Hi, we want to add a robotic lawn mower to the web shop. The buyers have small gardens, up to 350 m² with banks up to 25 percent, and they want something simple. We plan on 20,000 a year at a shop price of €399, so the factory cost has to stay under €150. It must work with the boundary wire and charging base we already sell. The base has two pins 56 mm apart, 54 mm above the ground, and gives 21 V and 2 A. The mower drives in nose first and can hit it with 100 N.

What it has to do: 18 V, 180 mm cut, 45 minutes on a charge, and the whole lawn gone over every two days at ten hours a day. The owner sets the cutting height without tools, at least from 30 to 45 mm. It lives outside in sun and rain (IPX4) and should go home when it rains. It will be tested to EN 50636-2-107. If someone lifts it or slaps the stop, which has to take 50 N, the blades must be still within 2 seconds. Keep it inside 500 × 400 × 230 mm and under 8.5 kg, so that it ships as a one-person parcel.

It all goes out by courier, and returns would eat the margin. It has to survive an 800 mm drop in its carton, and still come to life on the base after six months in a warehouse. Customers should be able to change blades and battery at home with simple hand tools, without opening anything that keeps the water out of the electronics. How it's made, and by whom, is up to you.

# The design

**What the garden, the base and the courier ask**

- Climbing: 8.5 kg weighs 83 N. On a 25 percent bank, with a rolling resistance of a tenth of the weight, it needs 83 × (0.243 + 0.097) = 28 N. At a wheel radius of 90 mm that is 2.5 N m, or 1.3 N m a wheel.
- Covering: 0.30 m/s × 0.18 m is 195 m² an hour. Random driving leaves about 5 percent uncut after three times the lawn's area: 3 × 350 / 195 = 5.4 h of mowing, or just over seven runs. With about 1.4 h of charging after each, that is 15 to 16 h of the 20 allowed.
- Energy: 45 minutes on 45 Wh allows a mean of 60 W.
- Knocks: 100 N at the nose, 50 N on the stop.

**1. Two driven rear wheels and one caster**

The mower steers by the speed difference of its rear wheels, so it turns on the spot. A steered front axle needs a steering motor and can't turn on the spot. Two casters need two lift sensors. One caster on the centre line does both jobs for less money.

The blade axis lies 129 mm ahead of the wheels and the caster stem 270 mm ahead. The caster wheel sweeps 45 mm about its stem and the blade shield has a radius of 91 mm, so 270 − 129 − 91 − 45 = 5 mm stays between them.

**2. Small blades that give way**

A rigid steel bar of 180 × 30 × 2 weighs 84 g and holds 13 J at 3,200 rpm, all of which a stone can take. I use three blades of 35 × 18 × 0.6 mm, swinging on a nylon disc. Each weighs 2.5 g and carries about 0.7 J. Spin pulls it out with 0.0025 × 335² × 0.072 = 20 N. Pivots at 65 mm and tips at 24.5 mm give the 180 mm circle.

The 50 W motor drives the disc directly: 0.14 N m × 335 rad/s = 47 W. A guard reaches down to 22 mm, below the lowest blade position. It is shut at the sides, has a comb for clippings at the back, and is open ahead for the grass.

**3. Change the height of the cutter, not of the mower**

Raising the whole chassis on its wheels would carry the charging contacts off the base's pins. So only the blade motor and its disc move, in a cup that slides in a fixed drum. A hand dial turns a helical sleeve through 150°, which sets the blades at six heights from 25 to 50 mm. A motor for this would add a drive and a sensor, which the price doesn't allow.

The helix rises 60 mm a turn at a radius of 38 mm, or 14°, too steep to trust to friction. The cutter's weight of about 10 N turns it with 10 × 0.060 / 2π = 0.1 N m. A sprung acetal detent and the sleeve's friction together hold an estimated 0.5 N m, still to be tested.

**4. Knocks on the wheels go into bearings**

| Per wheel | Needs | Has |
|---|---|---|
| Gearmotor, both driving | 1.3 N m | 2 N m rated |
| One wheel pulling alone in a turn | 2.5 N m | 4.5 N m peak |
| Drive pin at 4.5 N m on the 8 mm shaft | 1.1 kN | 6.3 kN |
| Outer bearing, whole mower on one wheel | 74 × 43 / 14 = 227 N | over 1 kN static |

A wheel straight on the gearbox shaft would be cheaper, but every knock would bend that shaft over 56 mm. A 12 mm stainless axle in two 6901 bearings takes it instead. The two 88 mm gearmotors lie end to end on the axle line, with 24 mm between them.

**5. One dry room, and a battery outside it**

A sheet-steel chassis of 1.5 mm would weigh about 0.9 kg more than a 4 mm plastic one and bring the mower to the 8.5 kg limit. The tub is therefore glass-filled polypropylene. The housing closes it over one 3 mm cord squeezed to 2.3 mm, with 13 screws from below.

O-rings, shaft seals, a bellows and a rubber cap over the caster's stem close the moving passages, and a membrane vent lets the room breathe. The pack of five cells sits in its own bay under the floor and plugs itself in. A plain socket would leave the electronics to the hatch's gasket whenever it rains, and to nothing while the hatch is off. So the socket's leads are potted in, and a 1 mm O-ring, squeezed to 0.75 mm, seals it against the bay's ceiling. Ten cells would run longer than asked, at more cost.

Housing, cover, top panel, dial and stop button are ASA, for the sun.

**6. Stopping and docking**

- The stop button carries a magnet over two Hall sensors, so nothing of it passes through the roof. Hit at an edge, its middle still sinks 5.7 / 2 = 2.8 mm; the sensors trip at 1.7 mm.
- When the nose is lifted, the caster drops up to 8 mm and its magnet leaves two more sensors. Both circuits cut the blade drive without the controller, and a 1.5 ohm resistor brakes the disc.
- The charging port's funnels narrow to 18 mm at each contact. A 100 N knock low on its posts pulls each of its two screws with 100 × 39 / 19 / 2 = 103 N.
- Two electrodes on the deck sense rain.

**Making, at 20,000 a year**

- Injection moulded: tub (two slides for the motor sockets), housing, cover, panel, wheels, caps, motor flanges, cup, drum, sleeve and its cap, detent, shield, disc, hatch, dial, stop button, charging port, caster fork and wheel. All need draft, 0.6° to 1° on most walls.
- Rubber moulded: lid seal and bellows.
- Stamped: blades, seat washers, motor plates, dial key.
- Cold headed: blade screws, charging contacts, rain electrodes, caster stem and pin.
- Turned: axles and the aluminium disc hub.
- Others: keypad film formed warm, stop spring coiled, hatch gasket and battery pad die cut, five circuit boards etched and soldered.
- Bought: gearmotors, blade motor, pack, bearings, seals, magnets, plugs, screws.

**Cables**

- Pack to main board: three leads.
- Each wheel motor: a phase lead and a Hall lead into one plug.
- Blade motor: two leads, looped over the sleeve for 25 mm of travel.
- Nose board, lift sensor and charging lead: through clips along the right wall.
- Lid leads: long enough to lift the lid 150 mm before unplugging.

**Assembly**

1. Fit bushes, vent and sockets to the tub, then the caster.
2. Build each wheel drive on the bench, slide it into its socket and screw it down.
3. From above, fit bellows, drum, sleeve, detent, the cup with its motor, and the sleeve's cap.
4. From below, fit shield, hub and disc with blades.
5. Fit the boards and lay the seal.
6. Build the lid, connect it, lower it with the dial at 40 mm, and screw it down.
7. Fit charging port, wheels, pack and hatch.

Service: a 3 mm hex key changes the blades, while a rod held in one of the disc's holes keeps it still. Four screws free the battery hatch. Wheel caps pry off to reach the nuts.

**Check against the brief**

| Target | Verdict |
|---|---|
| 500 × 400 × 230 mm | met: 449 × 356 × 207.5 |
| 8.5 kg | met: 7.57 kg |
| 18 V, 180 mm cut | met: 5 × 3.6 = 18 V, and the blades' outer corners run on a circle of 2 × √(89.5² + 9²) = 180 mm |
| Height 30 to 45 mm, no tools | met: 25 to 50 mm |
| Base: pins 56 apart, 54 high, 21 V, 2 A | pin places met; a full charge to be tested: five cells are full at 21 V, and a charge diode would take a few tenths of a volt. A transistor blocks in its place. At 0.01 ohm each, it and the charge switch drop 2 × 0.02 = 0.04 V at 2 A, which leaves 20.96 / 5 = 4.19 V a cell. That no cell passes 21 / 5 = 4.2 V when the base runs high is to be tested too |
| Boundary wire | to be tested; two coils on the nose board sense it |
| 25 percent bank | torque met; grip on wet grass to be tested |
| 45 minutes | to be tested; needs a mean draw of 60 W or less |
| 350 m² in two days | to be tested; 15 to 16 h worked out |
| Blades still in 2 s | missed for a lift by the tail alone, which nothing senses; otherwise to be tested, 1.7 s estimated |
| 50 N on the stop | met: its post lands on the roof, or its flange when it is hit at an edge. Taken as a flat disc 200 mm across, the 4 mm roof bears 3 × 50 / (2π × 4²) × (1.35 × ln(100 / 1.3) + 1) = 10 N/mm² under a point load; ASA yields at about 40 |
| 100 N at the nose | to be tested; 103 N a screw |
| Going home in rain | to be tested |
| IPX4, EN 50636-2-107, 800 mm drop | to be tested |
| Six months in store | to be tested; switched off, nothing draws from the pack, and the base revives a flat one |
| Blades and battery changed at home | met for the tools: a 3 mm hex key, a rod and a screwdriver do it, and the lid stays shut. That the sealed battery socket keeps water out of the electronics while the hatch is off is to be tested |
| €150 | not costed, so every piece has to be priced before release; hand dial, single caster, five cells and moulded chassis serve it |

One weak spot I don't accept: nothing senses a lift by the tail alone. A sensor that feels the rear wheels lose the ground must cut the blade drive without the controller, since tilt alone can't tell a slowly raised tail from a 25 percent bank; slow lifts on such a bank have to be tested. The wheel drives are fixed to the tub, so what moves when the wheels lose the ground has to be worked out first. The model below still lacks this sensor, which must be in before it is released.

Weak spots that I accept:

- Obstacles are felt only through wheel current. At peak torque the wheels could push with up to 2 × 4.5 / 0.09 = 100 N, so the controller turns the mower back once they pull 3.5 N m together, or 3.5 / 0.09 = 39 N. The steepest bank takes 28 N; whether rough ground sets it off is to be tested. Until then this one stays open: if it does, the nose needs a bump sensor, which the model doesn't have.
- The hatch's screw heads are the lowest fixed points, 19 mm off the ground.
- The dial is the highest point, so the carton must carry the mower by its cover.

design.py (build123d, millimetres) builds the pieces and their assembly, and ends with product, the parts list, where each made piece names the folder of its shop programs. Its other words: bodies: what moves as one, the first standing still; joins: how the copies of a body hold; joints: a tree, each at 0 in the pose drawn; holds_by: the pair that keeps a setting, or hand, or load; lifted: off the floor for this move; stops: copies that meet at the end of a range; followers: pushed along until they touch; rolls: how it runs on the floor; springs: their two ends; cables: drawn only; order: each copy with the way it comes from, and how far; show: about six seconds of the product at work; along: threaded on before the wire is fixed; bends: pressed aside as the other moves; yearly: how many are made in a year; spec: the ratings, loads, sizes and flows of such a product; turn: leaves its place by turning; drives: what moves each axis; tools: tool points with their payload. Part 1 of 3:

FILE: design.py
import math

from build123d import *


# x points forward and y to the mower's left; the origin is on the ground under the rear axle.
AXLE_Z = 90
DIAL_X = 129  # dial, height unit and blade disc share this axis
DECK_Z = 191  # level top of the dark panel
DRAFT = 1.0
LEAST_DRAFT = 0.6

# ---- The skin: character lines at 18 stations from nose to tail, left side (x, y, z)
HEM = [(350, 0, 40), (343, 54, 39), (322, 106, 36), (281, 143, 34), (238, 160, 34), (206, 167, 34), (185, 169, 34), (165, 171, 34), (144, 172, 34),
       (123, 173, 35), (104, 173, 35), (84, 173, 38), (58, 166, 70), (21, 150, 106), (-25, 136, 111), (-66, 113, 107), (-96, 64, 104), (-103, 0, 104)]
CREASE = [(344, 0, 78), (338, 52, 78), (317, 102, 78), (278, 138, 79), (236, 155, 80), (205, 162, 82), (185, 164, 83), (165, 166, 84), (144, 168, 85),
          (123, 169, 86), (104, 170, 86), (84, 170, 88), (58, 163, 102), (21, 148, 119), (-23, 134, 125), (-64, 111, 125), (-90, 62, 124), (-95, 0, 124)]
SHOULDER = [(342, 0, 81), (336, 51, 81), (315, 101, 81), (277, 136, 82), (235, 153, 83), (204, 159, 86), (185, 153, 99), (165, 149, 111), (144, 149, 113),
            (123, 149, 114), (104, 149, 115), (84, 148, 118), (58, 146, 123), (21, 144, 127), (-21, 131, 130), (-61, 108, 131), (-87, 60, 130), (-92, 0, 130)]
BAND_FOOT = [(333, 0, 86), (328, 48, 86), (308, 95, 88), (272, 126, 90), (233, 139, 91), (204, 144, 95), (185, 145, 105), (165, 145, 113), (144, 145, 114),
             (123, 145, 115), (104, 145, 116), (84, 144, 120), (58, 142, 125), (21, 140, 130), (-18, 128, 134), (-57, 105, 136), (-82, 58, 136), (-87, 0, 136)]
BAND_TOP = [(330, 0, 101), (325, 47, 102), (305, 92, 104), (270, 122, 107), (232, 135, 110), (204, 139, 113), (185, 141, 115), (165, 142, 117), (143, 143, 119),
            (121, 143, 127), (102, 142, 145), (82, 141, 164), (57, 139, 178), (22, 136, 181), (-15, 124, 174), (-48, 99, 165), (-70, 54, 159), (-76, 0, 157)]
COVER_RIM = [(327, 0, 106), (322, 46, 107), (302, 90, 109), (268, 119, 112), (231, 131, 115), (204, 135, 117), (185, 137, 119), (165, 138, 121), (143, 139, 123),
             (122, 139, 131), (104, 139, 150), (84, 138, 169), (58, 136, 183), (22, 133, 186), (-14, 121, 179), (-45, 96, 170), (-66, 52, 164), (-72, 0, 162)]
COVER_CREST = [(287, 0, 142), (283, 36, 142), (268, 68, 143), (244, 86, 146), (218, 92, 151), (198, 94, 155), (180, 95, 159), (162, 96, 163), (143, 97, 168),
               (123, 97, 175), (103, 98, 183), (81, 98, 191), (57, 97, 197), (30, 93, 199), (6, 84, 197), (-13, 65, 192), (-23, 35, 188), (-26, 0, 187)]
PANEL_EDGE = [(258, 0, 147), (254, 31, 147.5), (241, 58, 149.5), (223, 73, 153), (204, 79, 156), (188, 81, 159), (173, 83, 162), (158, 84, 165), (141, 85, 169),
              (122, 86, 174), (103, 86, 179), (81, 86, 185), (58, 85, 189), (34, 82, 191), (13, 75, 190), (-4, 58, 188), (-14, 31, 186), (-17, 0, 185)]
COVER_CROWN = [4.5, 4, 3.5, 3.5, 4, 4.5, 5, 5, 4.5, 4, 3, 2, 2, 2, 2, 2, 2, 2]  # how far the cover bulges between lip and crest
PANEL_PROUD = [5, 5, 4, 3, 2, 1, 1, 1, 1, 1, 1, 0, 0, 0, 0, 0, 0, 0]  # how far the panel's edge stands above the cover
PANEL_CROWN = [2, 2, 2, 2, 2, 1.5, 1, 1, 0.5, 0.5, 0, 0, 0, 0, 0, 0, 0, 0]
DECK_R = 54
DECK_ANGLES = [0, 17, 33, 47, 59, 70, 80, 90]  # the deck's round front, about the dial
DECK_TAIL = [(119, 54), (107, 54), (93, 54), (76, 53), (57, 53), (37, 51), (18, 48), (2, 41), (-6, 23), (-8, 0)]
MOUND_Z = [178, 178, 177, 177, 177, 177, 177, 178, 179, 181, 183, 186, 188, 189, 189, 188, 188, 187]  # foot of the mound under the deck
MOUND_SPREAD = [10, 10, 10, 10, 10, 10, 10, 10, 10, 9, 8, 7, 7, 7, 7, 6, 4, 4]
HOUSING_WALL = 4
COVER_WALL = 3
PANEL_WALL, PANEL_LIP = 2.5, 2.2
COVER_LIP = 5
SEAM = 0.4  # gap between the skins
ROOF_GAP = 5  # from the cover's face down to the roof under it
ROOF_Z = 180


# ---- Details of the skin
DECK_RECESS = 0.8
ARCH_R, ARCH_STEP_R, ARCH_Y = 106, 92, 131.5  # wheel arch in the housing
NOSE_HALF, NOSE_TOP, NOSE_R = 72, 68, 13  # opening for the charging base
SKIRT_TEETH = [(323, 86), (312, 104)]
TOOTH_Z, TOOTH_ROOT = 29, 46
KEY_CENTRE, KEY_R = 150, 197  # the keypad lies on an arc about this x
KEY_HALF, KEY_DEPTH = 42, 24
PAD_Z, PAD_HALF = 184.5, 61
KEY_Z = 180.5
KEY_Y, KEY_D = [-24, -11, 11, 24], 11.5
FILM = 0.254  # overlay film of 10 mil
KEY_DOME, LAMP_DOME = (9.5, 0.4), (2.2, 0.2)  # embossed in the film: top and height
LAMP_Y, LAMP_PITCH, LAMP_D = 33, 5, 2.5
PIPE_HEAD = (3.3, 0.5)
STOP_X, STOP_LENGTH, STOP_WIDTH, STOP_R, STOP_TOP = 48.5, 51, 81, 16, 198.5
RAIN_X, RAIN_LENGTH, RAIN_WIDTH = 8.5, 23, 52
ELECTRODES = [(10, 15), (10, 8)]
STOP_BEVEL = 3.5
COLLAR_R, KNOB_R, GRIP_WIDTH, GRIP_TOP = 48, 32, 16, 207.5

# ---- Chassis tub
TUB_REAR, TUB_FRONT, TUB_HALF, TUB_REAR_R, TUB_FRONT_R = -72, 284, 100, 40, 80  # centre line of the seal
TUB_WALL = 4
SEAL_Z, SEAL_D, SEAL_GROOVE = 124, 3, 2.3
RIM_HEIGHT = 4.5
FENCE_HEIGHT, FENCE_END, PILOT_HEIGHT = 8, 225, 10
LOW_FLOOR, HIGH_FLOOR, STEP_X = 60, 84, 34  # undersides
FLOOR_TOP = HIGH_FLOOR + TUB_WALL
WELL_R, WELL_WALL_R = 49, 66
GUARD_R, GUARD_FRONT, GUARD_BACK, GUARD_HALF, GUARD_WALL = 94, 189, 33, 65, 2.6
COMB_PITCH, COMB_GAP, COMB_TOP = 20, 8, 45
FLANK_X, FLANK_Y, FLANK_RIBS = (52, 194), 118, [62, 105, 145, 184]
BAY_X, BAY_LENGTH, BAY_WIDTH = -20, 76, 156  # battery bay
HATCH_Z, HATCH_RIBS = 25, 6  # inner face of its hatch
HATCH_SIZE, HATCH_R, HATCH_FLANGE = (BAY_LENGTH + 12, BAY_WIDTH + 26), 10, (2, 18)  # the flanges' wall and height
BAY_Z, PACK_Z = HATCH_Z + 2, HATCH_Z + HATCH_RIBS
BATTERY = (72, 152, 27)
BATTERY_LEAD, BATTERY_PLUG, POLE_PITCH, SOCKET_TOP = (-48, 43), (4, 10, 7), 3, 9
POLE_KEY, SOCKET_KEY = (2, 1.8), 3  # the rib on the pack's plug, and the width of the sockets' keys
BAY_RING, BAY_RING_SEAT = (17, 1), 0.75  # O-ring between the battery socket and the bay's ceiling, and the depth of its seat
PORT_SOCKET, PORT_THREAD, PLUG_BEND, PLUG_ARM = (250, 48), 12, 19, 20
VENT = (245, -33)
CLIP_X, CLIP_Y = [75, 185], 84

# ---- Screws for plastics, and where they sit
PILOT_35, CLEAR_35 = 2.8, 4
PILOT_29, CLEAR_29 = 2.3, 3.4


def both(points):
    """Places on the left, and their twins on the right."""
    return [(p[0], side * p[1], *p[2:]) for p in points for side in ((1, -1) if p[1] else (1,))]


LID_SCREWS = both([(42, 109.5), (125, 109.5), (204, 109.5), (267, 83.5), (293.5, 0)])
PILOT_SCREWS = LID_SCREWS[2:4]  # abreast of the dial; their bosses locate the lid
NOSE_X = 250  # ahead of this the roof lies close over the seal
TAIL_SCREWS = both([(-49, 106.5), (-81.5, 35)])
COVER_SCREWS = both([(301, 32, 121), (238, 113, 121), (84, 117, 168), (-28, 74, 171)])  # z: foot of the boss
PANEL_SCREWS = both([(225, 35, 147), (98, 72, 168), (22, 62, 173)])
SEALED_SCREWS = COVER_SCREWS[-2:] + PANEL_SCREWS  # these pass the roof of the sealed room
BOSS_D, WELL_FLOOR = 7.6, 3.2
RING_CORD, RING_SEAT = 1.5, 1.15  # the small O-rings round screws, and the depth of their seats
PORT_SCREWS, PORT_HEEL = both([(301, 63)]), 282
HATCH_SCREWS = both([(BAY_X + x, BAY_WIDTH / 2 + 7) for x in (-28, 28)])
KEYPAD_SCREWS = both([(-42, 43)])

# ---- Boards
BOARD = 1.6
XH, VH = 2.5, 3.96  # pitches of the JST plugs
MAIN_X, MAIN_Z, MAIN_SIZE = -1, 112, (102, 160)
MAIN_HOLES = both([(-45, 74), (45, 74), (-45, 0), (45, 0)])
MAIN_PLUGS = {"battery": (-44, 48, 90), "charge": (44, -48, 90), "left": (-44, 20, 90), "right": (-44, -20, 90), "blade": (44, 18, 90), "blade hall": (44, -18, 90),
              "keypad": (-20, 73, 0), "stop": (5, 73, 0), "rain": (22, 73, 0), "front": (20, -73, 0), "lift": (0, -73, 0)}
FRONT_X, FRONT_Z, FRONT_SIZE = 216, 96, (30, 130)
FRONT_HOLES = both([(0, 38)])
FRONT_PLUG = (-8, -20, 90)
COILS = both([(0, 55)])
HALL_SIZE, HALL_HOLES, HALL_PLUG = (24, 40), both([(0, 15)]), (-12, 0, 90)
HALL_OFFSET = -6  # the board's middle from its sensors
STOP_HALL_Z, LIFT_HALL_Z = 174, 123.5
SWITCH_HEIGHT, SWITCH_GAP, LIGHT_PIPE = 10, 0.15, 8
KEYPAD_Z = KEY_Z + KEY_DOME[1] - SWITCH_GAP - SWITCH_HEIGHT - BOARD
KEYPAD_PLUG = (-53, 0, 90)

# ---- Wheels; z runs outward along the axle
WHEEL_Y, WHEEL_WIDTH, WHEEL_R, RIM_R, CAP_R = 141, 33.5, 90, 84, 79
LUGS, LUG = 18, [(RIM_R - 2, 6), (RIM_R + 0.2, 2.5), (WHEEL_R - 0.7, 2.2), (WHEEL_R, 1.6)]  # radius and half width
SLOT_ANGLE, SLOT_WIDTH, SLOT_FROM = 67, 20, 31
CAP_DOME, CAP_WALL, CAP_SEAT = 2.5, 2.5, 32
HOOK_ANGLES, HOOK_Z = [45, 105, 165, -45, -105, -165], 17.5
HUB_END, HUB_SQUEEZE = 20.5, 0.05  # the wheel's nut squeezes the hub by so much, and then its washer lands on the axle's shoulder

# ---- Wheel drives, from the motor plate's outer face
PLATE_Y, PLATE, SPIGOT_D = 102, 2, 44
FLANGE_Z, FLANGE, FLANGE_SIZE = 7, 4, (62, 57)
FLANGE_HOLES = [(x, y) for x in (-24, 24) for y in (-22, 22)]
GEAR_D, GEAR_LENGTH, GEAR_PILOT, GEAR_PCD = 36, 88, 17, 28
BEARING_Z, AXLE_SEAL_Z, AXLE_SEAL_D, FLANGE_NOSE = (10, 24), 32, 25, 37.5
AXLE_D, AXLE_FLATS, AXLE_COLLAR = 12, 9, 18
WHEEL_Z = WHEEL_Y - PLATE_Y
AXLE_START, FLATS_FROM, AXLE_SHOULDER, AXLE_END = 1, 38, WHEEL_Z + HUB_END - HUB_SQUEEZE, 72
SEAT_WASHER, HUB_BORE = (20, 2), (AXLE_D + 0.2, AXLE_FLATS + 0.1)
DRIVE_PIN, DRIVE_PIN_Z, AXLE_BORE_END = (3, 16), 5.5, 19.5  # spring pin ISO 8752: 4.5 N m shears it with 1.1 kN of 6.3

# ---- Cutting unit; its own z = 0 is the blades' underside
CUT_LOW, CUT_HEIGHT, CUT_HIGH, CUT_STEP = 25, 40, 50, 5
GUARD_Z = CUT_LOW - 3  # the guards end under the blades at every height
LEAD = 60  # of the sleeve's two slots
BLADE_SIZE, BLADE_TIP, BLADE_HOLE, BEVEL = (35, 18, 0.6), 24.5, 6.3, 20
PIVOT_R, DISC_R, DISC_Z, DISC = 65, 76, 1.2, 3
INSERT_HOLE, INSERT_LENGTH, INSERT_HEAD = 5.6, 7, (7.9, 1.1)  # headed heat-set insert M4, whose knurl is 6.3 across
HUB_Z, HUB_D, HUB_FLANGE, HUB_NECK, HUB_TOP, HUB_PCD = DISC_Z + DISC, 36, 6, 16, 16.5, 26
SPINDLE_FLAT = 3.5
SHIELD_R, SHIELD_Z = 91, 15.4
CUP_Z, CUP_R, CUP_TOP, LUG_D = 17, 33, 98, 6
MOTOR_Z, MOTOR_D, MOTOR_LENGTH, MOTOR_PCD = 27, 57, 59, 38
MOTOR_PEG, PEG_D = [(10.3, 0)], 2.8
DRUM_FOOT, DRUM_R, DRUM_TOP = 76, 37.6, 152
DRUM_FLANGE_Z, DRUM_SCREW_R = FLOOR_TOP + 4.5, 57
SLEEVE_R, SLEEVE_WALL, SLEEVE_TOP, NOTCH_R = 37.95, 4, 153, 47
POST_ANGLE, POST_R = 15, 43
NOTCH_DEPTH, DETENT_ANGLE, DETENT_HEIGHT, DETENT_EYE, DETENT_PRELOAD = 1.8, 82, 12, 2.5, 0.5
DIAL_KEY, KEY_NARROW, KEY_CORNER = (36, 10, 3), 6, 1.5
DIAL_KEY_Z, STEM_R, DIAL_BEARING_Z = 167.8, 10, 186
DIAL_RANGE = [(h - CUT_HEIGHT) * 360 / LEAD for h in (CUT_LOW, CUT_HIGH)]

# ---- Caster, stop button and charging port
CASTER_X, TRAIL, CASTER_R, CASTER_WIDTH, DROP = 270, 15, 30, 24, 8
FORK_GAP, FORK_LEG, CROWN_Z = 25, 4, 64
TOWER_TOP, TOWER_D, TOWER_SEAT = 104, 15.4, 6
STEM_FROM, STEM_CLIP, STEM_TOP = 66, TOWER_TOP + 1 + DROP, 116
PIN_LENGTH = 36
LIFT_MAGNET, LIFT_MAGNET_Z = (4, 2), STEM_TOP - 1.5
STOP_TRAVEL, SPRING_D, SPRING_WIRE, SPRING_FREE = 4, 14.5, 1.0, 24
STOP_FLANGE_Z = DECK_Z - DECK_RECESS - PANEL_WALL
PORT_Z, PORT_FACE_X, PORT_FACE_R = NOSE_TOP, 339.5, 230
CONTACT_X, CONTACT_Y, CONTACT_Z, CONTACT_WALL, CONTACT_NECK = 317, 28, 54, 3.4, 6
PORT_CLIP = (307, 8)

# ---- The port's face: three posts, and the funnels between them
POST_Y, POST_WIDTH, POST_FOOT = 56, 12, 40
FUNNEL_HALF, FUNNEL_BACK, PORT_WALL_BACK = 17.5, 3.5, 8.5  # the last two from the posts' faces

ON_Z = (Align.CENTER, Align.CENTER, Align.MIN)


def slope(height, draft=DRAFT):
    return abs(height) * math.tan(math.radians(draft))


def polar(r, angle, x=0.0):
    return (x + r * math.cos(math.radians(angle)), r * math.sin(math.radians(angle)))


def circle_of(r, count, start=0.0, x=0.0):
    return [polar(r, start + 360 * k / count, x) for k in range(count)]


def posts(places, d, z0, z1, draft=DRAFT, mode=Mode.ADD):
    """Round posts or holes, d across at z0, that widen by the draft toward z1."""
    radii = [d / 2, d / 2 + slope(z1 - z0, draft)][:: 1 if z1 > z0 else -1]
    with Locations(*[(p[0], p[1], min(z0, z1)) for p in places]):
        if draft:
            Cone(*radii, abs(z1 - z0), align=ON_Z, mode=mode)
        else:
            Cylinder(d / 2, abs(z1 - z0), align=ON_Z, mode=mode)


def holes(places, d, z0, z1, draft=0.0):
    posts(places, d, z0, z1, draft, Mode.SUBTRACT)


def turned(profile, mode=Mode.ADD):
    """A profile of (r, z) revolved about z."""
    with BuildSketch(Plane.XZ) as half:
        Polygon(*profile, align=None)
    return revolve(half.sketch, Axis.Z, mode=mode)


def drafted(outline, z0, z1, draft=DRAFT, mode=Mode.ADD):
    """Each face of an outline at z0, widening by the draft toward z1 (narrowing, if the draft is negative)."""
    way, solids = (0, 0, z1 - z0), []
    for face in outline.faces():
        prism = Solid.extrude(face.moved(Pos(0, 0, z0)), way)
        sides = [f for f in prism.faces() if abs(f.normal_at().Z) < 0.5]
        solids.append(prism.draft(sides, Plane((0, 0, z0), z_dir=way), -draft) if draft else prism)
    add(solids, mode=mode)


def rectangles(places, length, width, r=0.0, angle=0.0):
    with BuildSketch() as s:
        with Locations(*[p[:2] for p in places]):
            RectangleRounded(length, width, r, angle) if r else Rectangle(length, width, angle)
    return s.sketch


def spokes(angles, r0, r1, width):
    with BuildSketch() as s:
        with Locations(*[Location((*polar((r0 + r1) / 2, a), 0), a) for a in angles]):
            Rectangle(r1 - r0, width)
    return s.sketch


def oval(x, length, width):
    with BuildSketch() as s:
        with Locations((x, 0)):
            SlotOverall(width, length, rotation=90)
    return s.sketch


def tub_outline(grow):
    with BuildSketch() as s:
        with Locations(((TUB_REAR + TUB_FRONT) / 2, 0)):
            Rectangle(TUB_FRONT - TUB_REAR + 2 * grow, 2 * (TUB_HALF + grow))
        fillet(s.vertices().group_by(Axis.X)[0], TUB_REAR_R + grow)
        fillet(s.vertices().group_by(Axis.X)[-1], TUB_FRONT_R + grow)
    return s.sketch


def key_outline(front, back, half, r):
    """A band along the keypad's arc."""
    with BuildSketch() as s:
        with Locations((KEY_CENTRE, 0)):
            Circle(KEY_R + back)
            Circle(KEY_R - front, mode=Mode.SUBTRACT)
        with Locations((KEY_CENTRE - KEY_R, 0)):
            Rectangle(100, 2 * half, mode=Mode.INTERSECT)
        fillet([v for v in s.vertices() if abs(v.Y) > 1], r)
    return s.sketch


def on_keypad(y, back=0.0):
    return (KEY_CENTRE - math.sqrt((KEY_R + back) ** 2 - y * y), y)


KEYS = [on_keypad(y) for y in KEY_Y]
LAMPS = both([on_keypad(LAMP_Y, k * LAMP_PITCH) for k in (-1, 0, 1)])
DRUM_SCREWS = circle_of(DRUM_SCREW_R, 4, 45)
SLEEVE_SCREWS = circle_of(POST_R, 2, POST_ANGLE)
MOTOR_SCREWS = circle_of(MOTOR_PCD / 2, 4, 45)
SHIELD_SCREWS = circle_of(MOTOR_PCD / 2, 4)
GEAR_SCREWS = circle_of(GEAR_PCD / 2, 4, 45)
DISC_SCREWS = circle_of(HUB_PCD / 2, 3, 60)
PIVOTS = circle_of(PIVOT_R, 3)
STOP_POSTS = [(STOP_X + x, y) for x, y in HALL_HOLES]
DRIVES = [Plane((0, side * PLATE_Y, AXLE_Z), (-side, 0, 0), (0, side, 0)) for side in (-1, 1)]  # right, left


def line(points):
    return [Vector(*p) for p in points]


def mirrored(v):
    return Vector(v.X, -v.Y, v.Z)


def runs(ring):
    """The direction of a line at each station."""
    padded = [mirrored(ring[1]), *ring, mirrored(ring[-2])]
    return [((b - m).normalized() + (m - a).normalized()).normalized() for a, m, b in zip(padded, padded[1:], padded[2:])]


def shifted(ring, out=0.0, up=0.0):
    """A line moved outward in plan and upward; each is one size, or a size a station."""
    outs, ups = (v if isinstance(v, list) else [v] * len(ring) for v in (out, up))
    return [p + Vector(t.Y, -t.X, 0).normalized() * o + Vector(0, 0, u) for p, t, o, u in zip(ring, runs(ring), outs, ups)]


def levelled(ring, z):
    return [Vector(p.X, p.Y, z) for p in ring]


def between(a, b, share):
    return [p + (q - p) * share for p, q in zip(a, b)]


def normals(a, b, at):
    return [t.cross(q - p).normalized() for p, q, t in zip(a, b, runs(at))]


def crowned(a, b, crown):
    """The line midway between two others, raised off their chord."""
    middle = between(a, b, 0.5)
    return [p + n * c for p, n, c in zip(middle, normals(a, b, middle), crown)]


def inset(rings, wall):
    """The lines of the surface that lies one wall under the surface through these, which run from the rim inward."""
    result = []
    for k, ring in enumerate(rings):
        sides = [normals(rings[i], rings[i + 1], ring) for i in (max(k - 1, 0), min(k, len(rings) - 2))]
        result.append([p - (m + n) * (wall / (1 + m.dot(n))) for p, m, n in zip(ring, *sides)])
    return result


def closed(ring):
    """A line and its mirror image as one smooth loop."""
    ends = [Vector(0, ring[1].Y, 0), Vector(0, -ring[-2].Y, 0)]
    halves = [(ring, ends), ([mirrored(p) for p in ring[::-1]], ends[::-1])]
    return Wire([Edge.make_spline(points, ways, parameters=list(range(len(ring))), scale=False) for points, ways in halves])


def skin(*rings):
    """A solid lofted through lines, with a crease at each; a tuple of lines is passed smoothly on the way to the next. The first and the last are level."""
    faces, strip = [], []
    for ring in rings:
        strip += [closed(r) for r in ring] if isinstance(ring, tuple) else [closed(ring)]
        if len(strip) > 1 and not isinstance(ring, tuple):
            faces += Shell.make_loft(strip, ruled=len(strip) == 2).faces()
            strip = strip[-1:]
    return Solid(Shell([*faces, Face(closed(rings[0])), Face(closed(rings[-1]))])).fix()


RIM, CREST, EDGE = line(COVER_RIM), line(COVER_CREST), line(PANEL_EDGE)
LIP = inset([shifted(RIM, -1), shifted(RIM, -9)], -COVER_LIP)[0]
CROWN = crowned(LIP, CREST, COVER_CROWN)
DECK = line([(DIAL_X + DECK_R * math.cos(math.radians(a)), DECK_R * math.sin(math.radians(a)), DECK_Z) for a in DECK_ANGLES] + [(x, y, DECK_Z) for x, y in DECK_TAIL])
MOUND = shifted(levelled(DECK, 0), MOUND_SPREAD, MOUND_Z)
PANEL_BROW = shifted(EDGE, -2, [p + 0.5 for p in PANEL_PROUD])
PANEL_DOME = crowned(PANEL_BROW, MOUND, PANEL_CROWN)
ROOF = [inset([LIP, CROWN, CREST], ROOF_GAP)[1], shifted(CREST, -2, -ROOF_GAP - 3), shifted(EDGE, -4, -ROOF_GAP - 4),
        [Vector(p.X, p.Y, min(p.Z - 8, ROOF_Z - 1)) for p in MOUND], levelled(shifted(DECK, -2), ROOF_Z)]
SEAT, SEAT_IN = inset([RIM, shifted(RIM, -COVER_WALL - 1)], SEAM)
APRON = [line(r) for r in (HEM, CREASE, SHOULDER, BAND_FOOT, BAND_TOP)]


def housing_lines(depth):
    """The housing's lines at a depth under its face."""
    rings = inset([*APRON, SEAT_IN, *ROOF], depth)
    return [shifted(APRON[0], -depth), *rings[1:-1], levelled(rings[-1], ROOF_Z - depth)]


def cover_lines(depth):
    rings = inset([LIP, CROWN, CREST, EDGE], depth)
    return [shifted(inset([LIP, CROWN], depth)[0], -0.7 * depth, 0.3 * depth), (rings[1],), rings[2], shifted(EDGE, -0.1, -depth * 1.05)]


def panel_lines(depth):
    """Brow, dome, mound and deck of the panel, as one flowing surface."""
    knee = shifted(DECK, [0.2 * s for s in MOUND_SPREAD], [-0.1 * (DECK_Z - z) for z in MOUND_Z])
    toe = between(MOUND, PANEL_DOME, 0.3)
    waist = between(between(toe, knee, 0.5), MOUND, 0.45)
    rings = [PANEL_BROW, crowned(PANEL_BROW, PANEL_DOME, [c / 4 for c in PANEL_CROWN]), PANEL_DOME, toe, waist, knee, DECK]
    if depth:
        sunk = [-0.95 * depth] * 5 + [-depth - DECK_RECESS] * 2
        return [shifted(ring, -0.7 * depth, down) for k, (ring, down) in enumerate(zip(rings, sunk)) if k != 1]
    return [rings[0], tuple(rings[1:3]), rings[3], (rings[4],), rings[5], rings[6]]


# ---- Housing, cover and panel. Each is the wall between two solids, its outside and its room; "lead" are the lines that these stand on.
def standing(rim):
    return levelled(shifted(rim, -1), 0), rim


def wall_between(outside, room):
    faces = [f for solid in (outside, room) for f in solid.faces() if min(v.Z for v in f.vertices()) > 15]
    return Solid(Shell(faces)).fix()


HOUSING_INSIDE, COVER_INSIDE, PANEL_INSIDE = housing_lines(HOUSING_WALL), cover_lines(COVER_WALL), panel_lines(PANEL_WALL)
COVER_HOLE = [COVER_INSIDE[-1], levelled(shifted(EDGE, -12), 10)]
PANEL_RIM = shifted(EDGE, -SEAM, -5)


def arch_plane(side):
    """Back of a wheel arch; it leans out by the draft."""
    return Plane((0, side * ARCH_Y, AXLE_Z), (1, 0, 0), (0, side, -slope(1, LEAST_DRAFT)))


def housing_towers(wall):
    """The towers that carry the keypad and the rain sensor through cover and panel; with a wall, the room inside them."""
    with BuildPart() as p:
        drafted(key_outline(15 - wall, 13.3 - wall, 52 - wall, 7 - wall), KEY_Z - 1.25 * wall, 150)
        drafted(oval(RAIN_X, RAIN_LENGTH - 2 * wall, RAIN_WIDTH - 2 * wall), DECK_Z - 1.25 * wall, 165)
    return p.part


def housing_outside(*lead):
    with BuildPart() as p:
        add(skin(*lead, *APRON, SEAT, SEAT_IN, *ROOF))
        with BuildPart():
            add(housing_towers(0))
            posts([(DIAL_X, 0)], 28, DIAL_BEARING_Z, ROOF_Z - 1)
            posts(STOP_POSTS, 6, STOP_HALL_Z + 10.5, ROOF_Z - 1)
            posts([s for s in LID_SCREWS if s[0] > NOSE_X], 7, SEAL_Z + 9.5, SEAL_Z + 3)  # the low nose gives its screws too little grip without these
        with BuildPart(mode=Mode.SUBTRACT):  # wells for the bosses of cover and panel, and cores of the long bosses
            for x, y, z in COVER_SCREWS + PANEL_SCREWS:
                posts([(x, y)], BOSS_D + 1.9, z, z + 25, 2)
            for x, y, z in SEALED_SCREWS:
                posts([(x, y)], 6.5, z - RING_SEAT, z + 1, 0)  # O-ring 3 x 1.5
            posts([s for s in LID_SCREWS if s[0] < NOSE_X], 5, SEAL_Z + 11, 205, LEAST_DRAFT)
            posts(PORT_SCREWS, 4.5, PORT_Z + 16, 130, LEAST_DRAFT)
            posts(LAMPS, PIPE_HEAD[0] + 0.2, KEY_Z - PIPE_HEAD[1], KEY_Z + 1, 0)
            posts([(DIAL_X, 0)], 23.3, DIAL_BEARING_Z - 2.8, DIAL_BEARING_Z + 1, 0)  # O-ring 20 x 2
    return p.part


def housing_room(*lead):
    """The inside, with the seal's wall, the arches' backs and all bosses."""
    with BuildPart() as p:
        add(skin(*lead, *HOUSING_INSIDE[1:]))
        add(housing_towers(2))
        with BuildPart(mode=Mode.SUBTRACT):
            drafted(tub_outline(1.4), SEAL_Z, 205, LEAST_DRAFT)
            drafted(tub_outline(-1.4), SEAL_Z, 205, -LEAST_DRAFT, Mode.SUBTRACT)
            posts(LID_SCREWS + TAIL_SCREWS, 9, SEAL_Z, 205, LEAST_DRAFT)
            drafted(rectangles([(x, math.copysign(TUB_HALF + 3.5, y)) for x, y in LID_SCREWS if abs(y) > TUB_HALF and (x, y) not in PILOT_SCREWS], 1.8, 6), SEAL_Z + 2, 205, LEAST_DRAFT)
            posts(PORT_SCREWS, 8.5, PORT_Z + 3, 135, LEAST_DRAFT)
            drafted(rectangles([(PORT_HEEL + 27, y) for _, y in PORT_SCREWS], 54, 2.2), PORT_Z + 3, 135, LEAST_DRAFT)  # ribs before and behind its screws take a knock on the port
            for x, y, z in COVER_SCREWS + PANEL_SCREWS:
                posts([(x, y)], BOSS_D + 6.9, z - WELL_FLOOR, z + 25, 2)
            for side in (1, -1):
                with BuildSketch(Plane.YZ.offset(-60)):
                    Polygon(*[(side * (ARCH_Y + y), z) for y, z in ((-2.8, SEAL_Z - 3), (0.5, SEAL_Z - 3), (1.4, 200), (-3.6, 200))], align=None)
                extrude(amount=175)
            drafted(rectangles(both([(x + 3, y) for x, y in SKIRT_TEETH]), 19, 3), TOOTH_ROOT - 1, 100, LEAST_DRAFT)  # ribs behind the skirt's teeth
            posts(KEYPAD_SCREWS, 6, KEYPAD_Z + BOARD, KEY_Z)
            posts(ELECTRODES, 4.6, DECK_Z - 7, DECK_Z)
            posts([(DIAL_X, 0)], 27, DIAL_KEY_Z + DIAL_KEY[2] + 0.6, ROOF_Z)
            posts(STOP_POSTS, 6.5, STOP_HALL_Z, ROOF_Z)
    return p.part


def housing_teeth():
    with BuildPart() as p:
        drafted(rectangles(both(SKIRT_TEETH), 12, 2.4), TOOTH_Z, TOOTH_ROOT, LEAST_DRAFT)
    return p.part


def housing_openings():
    """The wheel arches, the arch in the nose, and the holes."""
    with BuildPart() as p:
        for side in (1, -1):
            with BuildSketch(arch_plane(side)):
                Circle(ARCH_R)
                Polygon((-ARCH_R, 0), (ARCH_R, 0), (ARCH_R + 3, side * 70), (-ARCH_R - 3, side * 70), align=None)
            extrude(amount=70)
            with BuildSketch(arch_plane(side)):
                Circle(ARCH_STEP_R)
            extrude(amount=-1)
        with BuildSketch(Plane.YZ.offset(325)) as nose:
            Polygon((-NOSE_HALF - 4, 20), (NOSE_HALF + 4, 20), (NOSE_HALF - 2, NOSE_TOP), (-NOSE_HALF + 2, NOSE_TOP), align=None)
            fillet(nose.vertices().group_by(Axis.Y)[-1], NOSE_R)
        extrude(amount=40)
        posts(LID_SCREWS, PILOT_35, SEAL_Z - 1, SEAL_Z + 20, 0)
        posts(TAIL_SCREWS, PILOT_35, SEAL_Z - 1, SEAL_Z + 13, 0)
        posts(PORT_SCREWS, PILOT_35, PORT_Z, PORT_Z + 18, 0)
        for x, y, z in COVER_SCREWS + PANEL_SCREWS:
            posts([(x, y)], CLEAR_29, z - 5, z + 1, 0)
        posts(KEYPAD_SCREWS, PILOT_29, KEYPAD_Z, KEY_Z - 1.5, 0)
        posts(STOP_POSTS, PILOT_29, STOP_HALL_Z - 1, STOP_HALL_Z + 8.8, 0)
        posts(KEYS, KEY_D, KEY_Z - 4, KEY_Z + 1, 0)
        posts(LAMPS, LAMP_D, KEY_Z - 4, KEY_Z + 1, 0)
        posts(ELECTRODES, 2.2, DECK_Z - 8, DECK_Z + 1, 0)
        posts([(DIAL_X, 0)], 2 * STEM_R + 0.3, DIAL_BEARING_Z - 2, DIAL_KEY_Z, LEAST_DRAFT)
    return p.part


def make_housing():
    lead = standing(HOUSING_INSIDE[0])
    with BuildPart() as p:
        add(wall_between(housing_outside(*lead), housing_room(*lead)))
        add(housing_teeth())
        add(housing_openings(), mode=Mode.SUBTRACT)
    return p.part


def cover_pad(wall):
    """The raised pad round the keypad; with a wall, the room under it."""
    with BuildPart() as p:
        drafted(key_outline(20 - wall, 17.5 - wall, PAD_HALF - wall, 12 - wall), PAD_Z - wall, 166 - wall, 17)
        fillet(p.edges().group_by(Axis.Z)[-1], 4 - wall)
    return p.part


def cover_outside(*lead):
    with BuildPart() as p:
        add(skin(*lead, RIM, LIP, (CROWN,), CREST, EDGE, *COVER_HOLE))
        add(cover_pad(0))
    return p.part


def cover_room(*lead):
    with BuildPart() as p:
        add(skin(*lead, *COVER_INSIDE[:-1], *COVER_HOLE))
        add(cover_pad(COVER_WALL))
        with BuildPart(mode=Mode.SUBTRACT):  # bosses
            for x, y, z in COVER_SCREWS:
                posts([(x, y)], BOSS_D, z, z + 25)
    return p.part


def cover_openings():
    with BuildPart() as p:
        drafted(key_outline(KEY_DEPTH / 2, KEY_DEPTH / 2, KEY_HALF, 3), PAD_Z - COVER_WALL - 0.5, PAD_Z + 6, 0)
        for x, y, z in COVER_SCREWS:
            posts([(x, y)], PILOT_29, z - 1, z + 8.5, 0)
    return p.part


def make_cover():
    lead = standing(shifted(RIM, -COVER_WALL))
    with BuildPart() as p:
        add(wall_between(cover_outside(*lead), cover_room(*lead)))
        add(cover_openings(), mode=Mode.SUBTRACT)
    return p.part


def panel_outside(*lead):
    with BuildPart() as p:
        add(skin(*lead, PANEL_RIM, shifted(EDGE, -SEAM - 0.2, -1), *panel_lines(0)))
        with BuildPart(mode=Mode.SUBTRACT):
            drafted(rectangles([(DIAL_X / 2 - 15, 0)], DIAL_X + 30, 88), DECK_Z - DECK_RECESS, DECK_Z + 2, 30)
            drafted(rectangles([(DIAL_X + COLLAR_R + 3, 0)], 3, 1.2), DECK_Z - 0.4, DECK_Z + 1, 0)  # index of the height scale
    return p.part


def panel_room(*lead):
    with BuildPart() as p:
        add(skin(*lead, *PANEL_INSIDE))
        with BuildPart(mode=Mode.SUBTRACT):  # bosses
            for x, y, z in PANEL_SCREWS:
                posts([(x, y)], BOSS_D, z, z + 25)
    return p.part


def panel_openings():
    with BuildPart() as p:
        posts([(DIAL_X, 0)], 2 * COLLAR_R + 1.6, STOP_FLANGE_Z - 1, DECK_Z + 3, 0)
        drafted(rectangles([(STOP_X, 0)], STOP_LENGTH + 0.8, STOP_WIDTH + 0.8, STOP_R + 0.4), STOP_FLANGE_Z - 1, DECK_Z + 3, 0)
        drafted(oval(RAIN_X, RAIN_LENGTH + 1, RAIN_WIDTH + 1), STOP_FLANGE_Z - 4, DECK_Z + 3, 0)
        for x, y, z in PANEL_SCREWS:
            posts([(x, y)], PILOT_29, z - 1, z + 11, 0)
    return p.part


def make_panel():
    lead = standing(shifted(PANEL_RIM, -PANEL_LIP))
    with BuildPart() as p:
        add(wall_between(panel_outside(*lead), panel_room(*lead)))
        add(panel_openings(), mode=Mode.SUBTRACT)
    return p.part


OVERLAY = (14, 13, KEY_HALF + 2, 4)


def keypad_domes(z):
    """Keys and lamp windows, which rise from z at 45 degrees."""
    with BuildPart() as p:
        for places, (top, height) in ((KEYS, KEY_DOME), (LAMPS, LAMP_DOME)):
            posts(places, top, z + height, z, 45)
    return p.part


def make_keypad_overlay():
    """One unbroken, weatherable film, glued over the holes of keys and lamps. Its print leaves the lamps' windows clear."""
    with BuildPart() as p:
        extrude(key_outline(*OVERLAY), FILM)
        add(keypad_domes(FILM))
        add(keypad_domes(0), mode=Mode.SUBTRACT)
    return p.part


ELECTRODE_PROFILE = [(0, -12), (0.7, -12), (1, -11.5), (1, 0), (1.6, 0), (1.6, 0.6), (1.2, 1), (0, 1)]


def make_electrode():
    with BuildPart() as p:
        turned(ELECTRODE_PROFILE)
    return p.part


def make_stop_button():
    """It is loose enough in the panel to rock: hit at an edge, its middle still sinks 2.8, and the sensors trip at 1.7."""
    foot = STOP_FLANGE_Z - 2
    with BuildPart() as p:
        drafted(rectangles([(0, 0)], STOP_LENGTH, STOP_WIDTH, STOP_R), STOP_FLANGE_Z, STOP_TOP, -1.5)
        chamfer(p.edges().group_by(Axis.Z)[-1], STOP_BEVEL)
        fillet([edge for level in p.edges().group_by(Axis.Z)[-3::2] for edge in level], 1.5)
        drafted(rectangles([(0, 0)], STOP_LENGTH + 3.6, STOP_WIDTH + 3.6, STOP_R + 1.8), foot, STOP_FLANGE_Z, 0)
        with BuildPart(mode=Mode.SUBTRACT) as room:
            drafted(rectangles([(0, 0)], STOP_LENGTH - 4.6, STOP_WIDTH - 4.6, STOP_R - 2.3), foot, STOP_TOP - 2.5, -1.5)
            chamfer(room.edges().group_by(Axis.Z)[-1], STOP_BEVEL - 1.4)
        posts([(0, 0)], 11.5, ROOF_Z + STOP_TRAVEL, STOP_TOP - 2)  # the magnet's post, inside the spring
        holes([(0, 0)], 7, STOP_TOP - 2.5, ROOF_Z, LEAST_DRAFT)
        holes([(0, 0)], 8.15, ROOF_Z, ROOF_Z + STOP_TRAVEL + 3)  # magnet 8 x 3, north pole down; the other way up, the mower won't start
    return p.part


def make_stop_spring():
    with BuildPart() as p:
        posts([(0, 0)], SPRING_D, 0, STOP_TOP - 2.5 - ROOF_Z, 0)
        holes([(0, 0)], SPRING_D - 2 * SPRING_WIRE, 0, STOP_TOP)
    return p.part


def dial_knob(wall):
    """The low drum with its bar; with a wall, the room under them."""
    foot = DECK_Z - 0.5 - (4 if wall else 1)
    with BuildPart() as p:
        with BuildSketch(Plane.XZ):
            with BuildLine():
                Polyline((0, DECK_Z + 9.5 - wall), (0, foot), (KNOB_R - wall, foot), (KNOB_R - 0.5 - wall, DECK_Z + 4.5 - wall / 2), (KNOB_R - 2.5 - wall / 2, DECK_Z + 6.5 - wall))
                RadiusArc((KNOB_R - 2.5 - wall / 2, DECK_Z + 6.5 - wall), (0, DECK_Z + 9.5 - wall), -150)
            make_face()
        revolve(axis=Axis.Z)
        with BuildPart() as bar:
            drafted(rectangles([(0, 0)], 2 * (KNOB_R + 1.5 - wall), GRIP_WIDTH - 2 * wall, 4 - wall), foot, GRIP_TOP - wall, -4)
            fillet(bar.edges().group_by(Axis.Z)[-1], 2.6 - 0.9 * wall)
    return p.part


def key_corners(play=0.0):
    """The dial's key has a wide arm and a narrow one, so that it fits one way round only."""
    end, wide, narrow = DIAL_KEY[0] / 2 + play, DIAL_KEY[1] / 2 + play, KEY_NARROW / 2 + play
    side = [(end, narrow), (6, narrow), (4, wide), (-end, wide)]
    return side + [(x, -y) for x, y in side[::-1]]


def key_slot(play):
    with BuildSketch() as s:
        Polygon(*key_corners(play), align=None)
    return s.sketch


def make_dial():
    top, stem_end = DECK_Z - 0.5, DIAL_KEY_Z - 0.5
    with BuildPart() as stem:  # with four ribs that rest on the housing
        posts([(0, 0)], 2 * STEM_R - 0.35, stem_end, GRIP_TOP, LEAST_DRAFT)
        holes([(0, 0)], 2 * STEM_R - 5, stem_end, GRIP_TOP, -LEAST_DRAFT)
        drafted(spokes(range(0, 360, 90), STEM_R - 1, 14, 1.6), DIAL_BEARING_Z, GRIP_TOP)
    with BuildPart() as p:
        turned([(0, top - 2.5), (COLLAR_R, top - 2.5), (COLLAR_R, top - 0.5), (COLLAR_R - 0.5, top), (0, top)])
        add(dial_knob(0))
        add(dial_knob(2.5), mode=Mode.SUBTRACT)
        with BuildPart():
            add(stem.part, rotation=(0, 0, 45))
            add(dial_knob(1.2) + Pos(0, 0, stem_end) * Solid.make_cylinder(15, top - stem_end), mode=Mode.INTERSECT)
        posts([(0, 0)], 6.6, stem_end, GRIP_TOP - 1, LEAST_DRAFT)
        drafted(key_slot(0.05), DIAL_KEY_Z + DIAL_KEY[2], stem_end, DRAFT, Mode.SUBTRACT)
        holes([(0, 0)], PILOT_35, stem_end, DIAL_KEY_Z + 14)
        holes([(0, 0)], PILOT_35, DIAL_KEY_Z + 14, GRIP_TOP - 6, -LEAST_DRAFT)
        holes([(0, 0)], 3.6, stem_end, DIAL_KEY_Z + DIAL_KEY[2] + 1)
        ticks = [(CUT_HEIGHT - h) * 360 / LEAD for h in range(CUT_LOW, CUT_HIGH + 1, CUT_STEP)]
        drafted(spokes(ticks, COLLAR_R - 7, COLLAR_R - 2, 1.2), top - 0.4, top + 1, 0, Mode.SUBTRACT)
    return p.part


def make_dial_key():
    with BuildPart() as p:
        with BuildSketch() as plan:
            add(key_slot(0))
            fillet(plan.vertices(), KEY_CORNER)
            Circle(CLEAR_35 / 2, mode=Mode.SUBTRACT)
        extrude(amount=DIAL_KEY[2])
    return p.part


def port_funnels(wall):
    """The two slots that guide the base's pins; with a wall, their outsides."""
    back, mouth = CONTACT_X - wall, PORT_FACE_X + 1
    with BuildPart() as p:
        with BuildSketch(mode=Mode.PRIVATE) as plan:
            with Locations(*both([(0, CONTACT_Y)])):
                Polygon((back, -9 - wall), (mouth, -FUNNEL_HALF - wall), (mouth, FUNNEL_HALF + wall), (back, 9 + wall), align=None)
        drafted(plan.sketch, 30, PORT_Z + 2, DRAFT if wall else 0)
        with BuildSketch(Plane.XZ):
            Polygon((back - 2, CONTACT_Z - 6.2 - wall), (mouth + 2, CONTACT_Z - 10.3 - wall), (mouth + 2, PORT_Z - 0.1 + wall), (back - 2, PORT_Z - 0.6 + wall), align=None)
        extrude(amount=80, both=True, mode=Mode.INTERSECT)
    return p.part


def contact_holes():
    with BuildPart() as p:
        with BuildSketch(Plane.YZ.offset(CONTACT_X)):
            with Locations((CONTACT_Y, CONTACT_Z), (-CONTACT_Y, CONTACT_Z)):
                Rectangle(CONTACT_NECK + 0.15, CONTACT_NECK + 0.15)
        extrude(amount=-CONTACT_WALL)
    return p.part


def port_face(back, plan, draft):
    """What a plan cuts out of a wall that is curved like the nose, so far behind the posts' faces."""
    centre, top = [(PORT_FACE_X - PORT_FACE_R, 0)], PORT_Z + 3
    with BuildPart() as p:
        posts(centre, 2 * (PORT_FACE_R - back), POST_FOOT, top, LEAST_DRAFT)
        holes(centre, 2 * (PORT_FACE_R - back - 2.4), POST_FOOT, top, -LEAST_DRAFT)
        drafted(plan, POST_FOOT, top, draft, Mode.INTERSECT)
    return p.part

def make_charging_port():
    centre, top, mouth_r = [(PORT_FACE_X - PORT_FACE_R, 0)], PORT_Z + 3, PORT_FACE_R - FUNNEL_BACK
    side_x = centre[0][0] + math.sqrt(PORT_FACE_R**2 - POST_Y**2)
    ear, clip_x = PORT_SCREWS[0][1] + 7, PORT_CLIP[0]
    with BuildPart() as p:
        add(port_funnels(2.5))
        with BuildSketch(Plane.XY.offset(PORT_Z)) as plan:  # the shelf that it hangs by
            side = [(clip_x - 4, POST_Y - 12), (PORT_HEEL, POST_Y - 4), (PORT_HEEL, ear), (350, ear)]
            Polygon(*[(x, -y) for x, y in side], *side[::-1], align=None)
            fillet(plan.vertices(), 3)
        extrude(amount=3)
        posts(centre, 2 * mouth_r, TOOTH_Z, top, LEAST_DRAFT, Mode.INTERSECT)
        add(port_face(PORT_WALL_BACK, rectangles([(PORT_FACE_X - 10, 0)], 30, 2 * POST_Y + POST_WIDTH), DRAFT))
        add(port_face(0, rectangles(both([(PORT_FACE_X - 5, 0), (PORT_FACE_X - 5, POST_Y)]), 30, POST_WIDTH), 2))
        drafted(rectangles([(PORT_FACE_X - 6.5, 0)], 10, 2.2), TOOTH_Z, top, LEAST_DRAFT)  # comb teeth; the middle one and the outer two are the posts' webs
        drafted(rectangles(both([(PORT_FACE_X - 11, CONTACT_Y)]), 9, 2.6), TOOTH_Z, CONTACT_Z - 7, LEAST_DRAFT)
        with BuildPart():  # the outer teeth run back under the ears as cheeks, which carry a knock to the screws and the heels
            with BuildSketch(Plane.XZ):
                Polygon((side_x - 1.7, TOOTH_Z), (side_x - 1.2, top), (PORT_HEEL + 1.5, top), (PORT_HEEL + 2, PORT_Z - 8), (side_x - 12, POST_FOOT), (side_x - 11.5, TOOTH_Z), align=None)
            extrude(amount=ear, both=True)
            drafted(rectangles(both([(side_x - 25, POST_Y)]), 70, 2.4), TOOTH_Z, top, LEAST_DRAFT, Mode.INTERSECT)
        # Seats of the terminals, ribs that their barrels lean on as the nuts are tightened, and a clip for the far lead
        drafted(rectangles(both([(CONTACT_X - 2, CONTACT_Y)]), 2 * (CONTACT_WALL - 2.1), 11), CONTACT_Z - 6, PORT_Z + 0.5, LEAST_DRAFT)
        drafted(rectangles([(CONTACT_X - 4.5, y + 9) for y in (CONTACT_Y, -CONTACT_Y)], 6, 2), CONTACT_Z + 2.4, PORT_Z + 0.5, LEAST_DRAFT)
        drafted(rectangles([(clip_x + x, PORT_CLIP[1]) for x in (-2.1, 2.1)], 1.8, 8), PORT_Z - 6, PORT_Z + 0.5, LEAST_DRAFT)
        add([port_funnels(0), contact_holes()], mode=Mode.SUBTRACT)
        holes(PORT_SCREWS, CLEAR_35, PORT_Z, top)
    return p.part


CONTACT_THREAD = -CONTACT_WALL - 0.7  # where the thread ends
CONTACT_STUD, CONTACT_HEAD = 11, [(4.7, 0), (5, 0.3), (5, 4.2), (4.7, 4.5), (3.5, 4.5), (3, 2), (0, 1.5)]


def make_contact():
    """A cup for the base's pin, on an M4 stud. Its square neck keeps it from turning, and is as long as the wall is thick: the nut clamps the terminal on brass."""
    with BuildPart() as p:
        turned([(0, -CONTACT_STUD), (1.6, -CONTACT_STUD), (2, 0.5 - CONTACT_STUD), (2, 0), *CONTACT_HEAD])
        drafted(rectangles([(0, 0)], CONTACT_NECK, CONTACT_NECK), -CONTACT_WALL, 0, 0)
    return p.part


# ---- Chassis
def tub_body(wall):
    """The tub's outside, or what lies a wall inside it."""
    with BuildPart() as p:
        drafted(tub_outline(-0.5 - wall), SEAL_Z, LOW_FLOOR + wall, -DRAFT)
        with BuildSketch(Plane.XZ) as step:
            Polygon((STEP_X - wall - 0.5, 50), (STEP_X - wall + 0.5, HIGH_FLOOR + wall), (300, HIGH_FLOOR + wall), (300, 50), align=None)
            fillet(step.vertices().group_by(Axis.Y)[-1].sort_by(Axis.X)[0], 2 + wall)
        extrude(amount=120, both=True, mode=Mode.SUBTRACT)
    return p.part


def motor_socket():
    """The ribbed socket on the tub's flank, along the axle."""
    wall = TUB_HALF - PLATE_Y - 2.5
    with BuildPart() as p:
        posts([(0, 0)], SPIGOT_D + 7, FLANGE_Z, wall)
        posts(FLANGE_HOLES, 8.5, FLANGE_Z, wall)
        drafted(spokes([math.degrees(math.atan2(y, x)) for x, y in FLANGE_HOLES], 20, 31, 2.6), FLANGE_Z, wall)
        drafted(rectangles([(0, 0)], FLANGE_SIZE[0], 2.6), FLANGE_Z, wall)
    return p.part


def socket_bores():
    with BuildPart() as p:
        turned([(0, -15), (GEAR_D / 2 + 0.4, -15), (GEAR_D / 2 + 0.6, -PLATE), (SPIGOT_D / 2 + 0.1, -PLATE), (SPIGOT_D / 2 + 0.2, FLANGE_Z - 2.8),
                (SPIGOT_D / 2 + 1.6, FLANGE_Z - 2.8), (SPIGOT_D / 2 + 1.6, FLANGE_Z - 0.4), (SPIGOT_D / 2 + 2, FLANGE_Z), (0, FLANGE_Z)])  # O-ring 44 x 2
        posts(FLANGE_HOLES, PILOT_35, FLANGE_Z - 10.5, FLANGE_Z, 0)
    return p.part


MAIN_POSTS = [(MAIN_X + x, y) for x, y in MAIN_HOLES]
FRONT_POSTS = [(FRONT_X + x, y) for x, y in FRONT_HOLES]
LIFT_POSTS = [(CASTER_X + x, y) for x, y in HALL_HOLES]
DRUM_POSTS = [(DIAL_X + x, y) for x, y in DRUM_SCREWS]


def guard_body(wall):
    """The room that the cutter runs in; with a wall, the guard's outside. It is round, and square toward the battery."""
    back, top = GUARD_BACK - wall, HIGH_FLOOR + 1
    ends = (GUARD_Z, top) if wall else (top, GUARD_Z)
    with BuildPart() as p:
        posts([(DIAL_X, 0)], 2 * (GUARD_R + wall), *ends, LEAST_DRAFT)
        drafted(rectangles([((back + DIAL_X) / 2, 0)], DIAL_X - back, 2 * (GUARD_HALF + wall), 5 + wall), *ends, LEAST_DRAFT)
    return p.part


def blade_guard():
    """Shut at the sides and the back, where a comb lets the clippings out; open ahead, for the grass."""
    top = HIGH_FLOOR + 1
    with BuildPart() as p:
        add(guard_body(GUARD_WALL + slope(top - GUARD_Z, LEAST_DRAFT)))
        add(guard_body(0), mode=Mode.SUBTRACT)
        drafted(rectangles([(GUARD_FRONT - 100, 0)], 200, 220), GUARD_Z, top, 15, Mode.INTERSECT)
        drafted(rectangles([(GUARD_BACK, COMB_PITCH * (k - 2.5)) for k in range(6)], 12, COMB_GAP), COMB_TOP, GUARD_Z, 2, Mode.SUBTRACT)
    return p.part


def lid_guides():
    """A fence inside the seal, which leads the lid down and keeps its leads off the seal, and two collars that take its bosses before the dial's key is home."""
    top = SEAL_Z + PILOT_HEIGHT
    with BuildPart() as p:
        drafted(tub_outline(-2), SEAL_Z, SEAL_Z + FENCE_HEIGHT, -3)
        drafted(tub_outline(-4.3), SEAL_Z, SEAL_Z + FENCE_HEIGHT, DRAFT, Mode.SUBTRACT)
        drafted(rectangles([(FENCE_END + 50, 0)], 100, 220), SEAL_Z, SEAL_Z + FENCE_HEIGHT, 30, Mode.SUBTRACT)
        posts(PILOT_SCREWS, 13.6, top, SEAL_Z - 1)
        holes(PILOT_SCREWS, 9.4, SEAL_Z, top, DRAFT)
        holes(PILOT_SCREWS, 9.4, top - 2.5, top, 30)
    return p.part


def keyed(d, play=0.0):
    """A socket's round body with its key."""
    with BuildSketch() as s:
        Circle(d / 2 + play)
        Rectangle(d / 2 + 1 + play, SOCKET_KEY + 2 * play, align=(Align.MIN, Align.CENTER))
    return s.sketch


def make_tub():
    rim = SEAL_Z - RIM_HEIGHT
    with BuildPart() as p:
        add(tub_body(0))
        drafted(tub_outline(4), SEAL_Z, rim, -DRAFT)
        posts(LID_SCREWS + TAIL_SCREWS, 13, SEAL_Z, rim, -DRAFT)
        add([plane * motor_socket() for plane in DRIVES])
        add(blade_guard())
        add(tub_body(TUB_WALL), mode=Mode.SUBTRACT)
        with BuildPart(mode=Mode.SUBTRACT):  # for the 3 mm seal
            drafted(tub_outline(1.9), SEAL_Z - SEAL_GROOVE, SEAL_Z, 0)
            drafted(tub_outline(-1.9), SEAL_Z - SEAL_GROOVE, SEAL_Z, 0, Mode.SUBTRACT)
        with BuildPart():
            drafted(rectangles([(BAY_X, 0)], BAY_LENGTH + 7, BAY_WIDTH + 7, 7), BAY_Z, LOW_FLOOR + 1)
            posts(HATCH_SCREWS, 8, BAY_Z, LOW_FLOOR + 1)
            drafted(rectangles([(BAY_X, 0)], BAY_LENGTH + 1, BAY_WIDTH + 1, 4), BAY_Z, LOW_FLOOR + 1, -DRAFT, Mode.SUBTRACT)
            drafted(rectangles(both([(BAY_X + side * (BATTERY[0] / 2 + 2.2), 30) for side in (1, -1)]), 3.6, 2), PACK_Z + 4, LOW_FLOOR + 1, LEAST_DRAFT)  # ribs that locate the pack
            drafted(rectangles(both([(BAY_X + x, BATTERY[1] / 2 + 2.2) for x in (-16, 16)]), 2, 3.6), PACK_Z + 4, LOW_FLOOR + 1, LEAST_DRAFT)
        flank = sum(FLANK_X) / 2, FLANK_X[1] - FLANK_X[0]  # second wall on each flank, which keeps feet off the guard
        drafted(rectangles(both([(flank[0], FLANK_Y)]), flank[1], 2.4), GUARD_Z, SEAL_Z, LEAST_DRAFT)
        drafted(rectangles(both([(flank[0], (TUB_HALF + 3 + FLANK_Y) / 2)]), flank[1], FLANK_Y - TUB_HALF - 3), rim, SEAL_Z, LEAST_DRAFT)
        drafted(rectangles(both([(x, (TUB_HALF - 3.5 + FLANK_Y) / 2) for x in FLANK_RIBS]), 2.2, FLANK_Y - TUB_HALF + 3.5), HIGH_FLOOR + 2, rim + 1, LEAST_DRAFT)
        add(lid_guides())
        with BuildPart():
            posts([(DIAL_X, 0)], 2 * WELL_WALL_R + 2.6, MAIN_Z, HIGH_FLOOR + 2, LEAST_DRAFT)  # well round the height unit
            holes([(DIAL_X, 0)], 2 * WELL_WALL_R - 2.6, MAIN_Z, HIGH_FLOOR + 2, -LEAST_DRAFT)
            posts([q for q in MAIN_POSTS if q[0] < STEP_X], 7.5, MAIN_Z, LOW_FLOOR + 2)
            posts([q for q in MAIN_POSTS if q[0] > STEP_X], 7.5, MAIN_Z, HIGH_FLOOR + 2)
            posts(FRONT_POSTS, 6.5, FRONT_Z, HIGH_FLOOR + 2)
            posts(LIFT_POSTS, 7.5, LIFT_HALL_Z, HIGH_FLOOR + 2)
            posts([(CASTER_X, 0)], TOWER_D, TOWER_TOP, HIGH_FLOOR + 2)
            drafted(rectangles([(CASTER_X + 8.5, 0)], 4, 4), TOWER_TOP - TOWER_SEAT, HIGH_FLOOR + 2)
            posts(DRUM_POSTS, 8, HIGH_FLOOR - 11, HIGH_FLOOR + 2)
            drafted(rectangles(both([(-18.5, 30)]), 99, 2.4), AXLE_Z - 8, LOW_FLOOR + 2)  # cradles under the motors
            drafted(rectangles(both([(134, 72)]), 204, 2.4), FLOOR_TOP + 6, HIGH_FLOOR + 2)
            drafted(rectangles([(x, -CLIP_Y + y) for x in CLIP_X for y in (-5.5, 5.5)], 10, 2), FLOOR_TOP + 12, HIGH_FLOOR + 2)  # cable clips
            with BuildSketch(Plane.XZ):
                with Locations((0, AXLE_Z)):
                    Circle(GEAR_D / 2 + 0.4)
            extrude(amount=90, both=True, mode=Mode.SUBTRACT)
        with BuildPart(mode=Mode.SUBTRACT):
            add([plane * socket_bores() for plane in DRIVES])
            posts(LID_SCREWS + TAIL_SCREWS, CLEAR_35, rim - 1, SEAL_Z, 0)
            for z in (HIGH_FLOOR - 1, FLOOR_TOP + 1):
                posts([(DIAL_X, 0)], 2 * WELL_R, HIGH_FLOOR + TUB_WALL / 2, z, 2)
            posts(DRUM_POSTS, PILOT_35, HIGH_FLOOR - 9, FLOOR_TOP, 0)
            posts(MAIN_POSTS, PILOT_29, MAIN_Z - 10, MAIN_Z, 0)
            posts(MAIN_POSTS, 4, MAIN_Z - 12, LOW_FLOOR)
            posts(FRONT_POSTS, PILOT_29, FRONT_Z - 9, FRONT_Z, 0)
            posts(LIFT_POSTS, PILOT_29, LIFT_HALL_Z - 10, LIFT_HALL_Z, 0)
            posts(LIFT_POSTS, 4, LIFT_HALL_Z - 12, HIGH_FLOOR)
            posts(HATCH_SCREWS, PILOT_35, BAY_Z, BAY_Z + 10.5, 0)
            posts(HATCH_SCREWS, 3.6, BAY_Z + 13, LOW_FLOOR + TUB_WALL + 1)
            posts([(CASTER_X, 0)], 10.2, HIGH_FLOOR, TOWER_TOP, 0)  # flanged bushes 8 x 10; six ribs grip each by 0.08, which closes its bore to 7.99
            drafted(Pos(CASTER_X, 0) * spokes(range(0, 360, 60), 4.96, 6, 1), HIGH_FLOOR, TOWER_TOP, 0, Mode.SUBTRACT)
            drafted(Pos(*BATTERY_LEAD) * keyed(14), LOW_FLOOR, LOW_FLOOR + TUB_WALL, 0)
            drafted(Pos(*PORT_SOCKET) * keyed(PORT_THREAD, 0.1), HIGH_FLOOR, FLOOR_TOP, 0)
            posts([VENT], 10, HIGH_FLOOR, FLOOR_TOP, 0)
    return p.part


def make_tub_seal():
    with BuildPart() as p:
        path = tub_outline(0).wire()
        with BuildSketch(Plane(path @ 0, z_dir=path % 0)):
            Circle(SEAL_D / 2)
        sweep(path=path)
    return p.part


def make_hatch():
    """Its inner face is z = 0."""
    screws = [(x - BAY_X, y) for x, y in HATCH_SCREWS]
    (length, width), (wall, height) = HATCH_SIZE, HATCH_FLANGE
    with BuildPart() as p:
        with BuildSketch():
            RectangleRounded(length, width, HATCH_R)
        extrude(amount=-3)
        chamfer(p.edges().group_by(Axis.Z)[0], 1)
        posts(screws, 6.8, 2, 0, 0)
        # Two flanges beside the bay keep the long edges flat on the gasket; water runs out at their ends
        drafted(rectangles([(side * (length - wall) / 2, 0) for side in (1, -1)], wall, width - 2 * HATCH_R), 0, height, -LEAST_DRAFT)
        with BuildPart():  # the battery lies on this frame
            drafted(rectangles([(0, 0)], BAY_LENGTH - 2, BAY_WIDTH - 2, 3), 0, HATCH_RIBS, -DRAFT)
            drafted(rectangles([(14.3 * k, 0) for k in range(-2, 3)], 11.9, BAY_WIDTH - 7, 1), 0, HATCH_RIBS, DRAFT, Mode.SUBTRACT)
        holes(screws, CLEAR_35, -3, 2)
    return p.part


HATCH_GASKET = [(BAY_LENGTH + 7, BAY_WIDTH + 7, 7), (BAY_LENGTH - 1, BAY_WIDTH - 1, 3)]
BATTERY_PAD = (30, 40, 4)
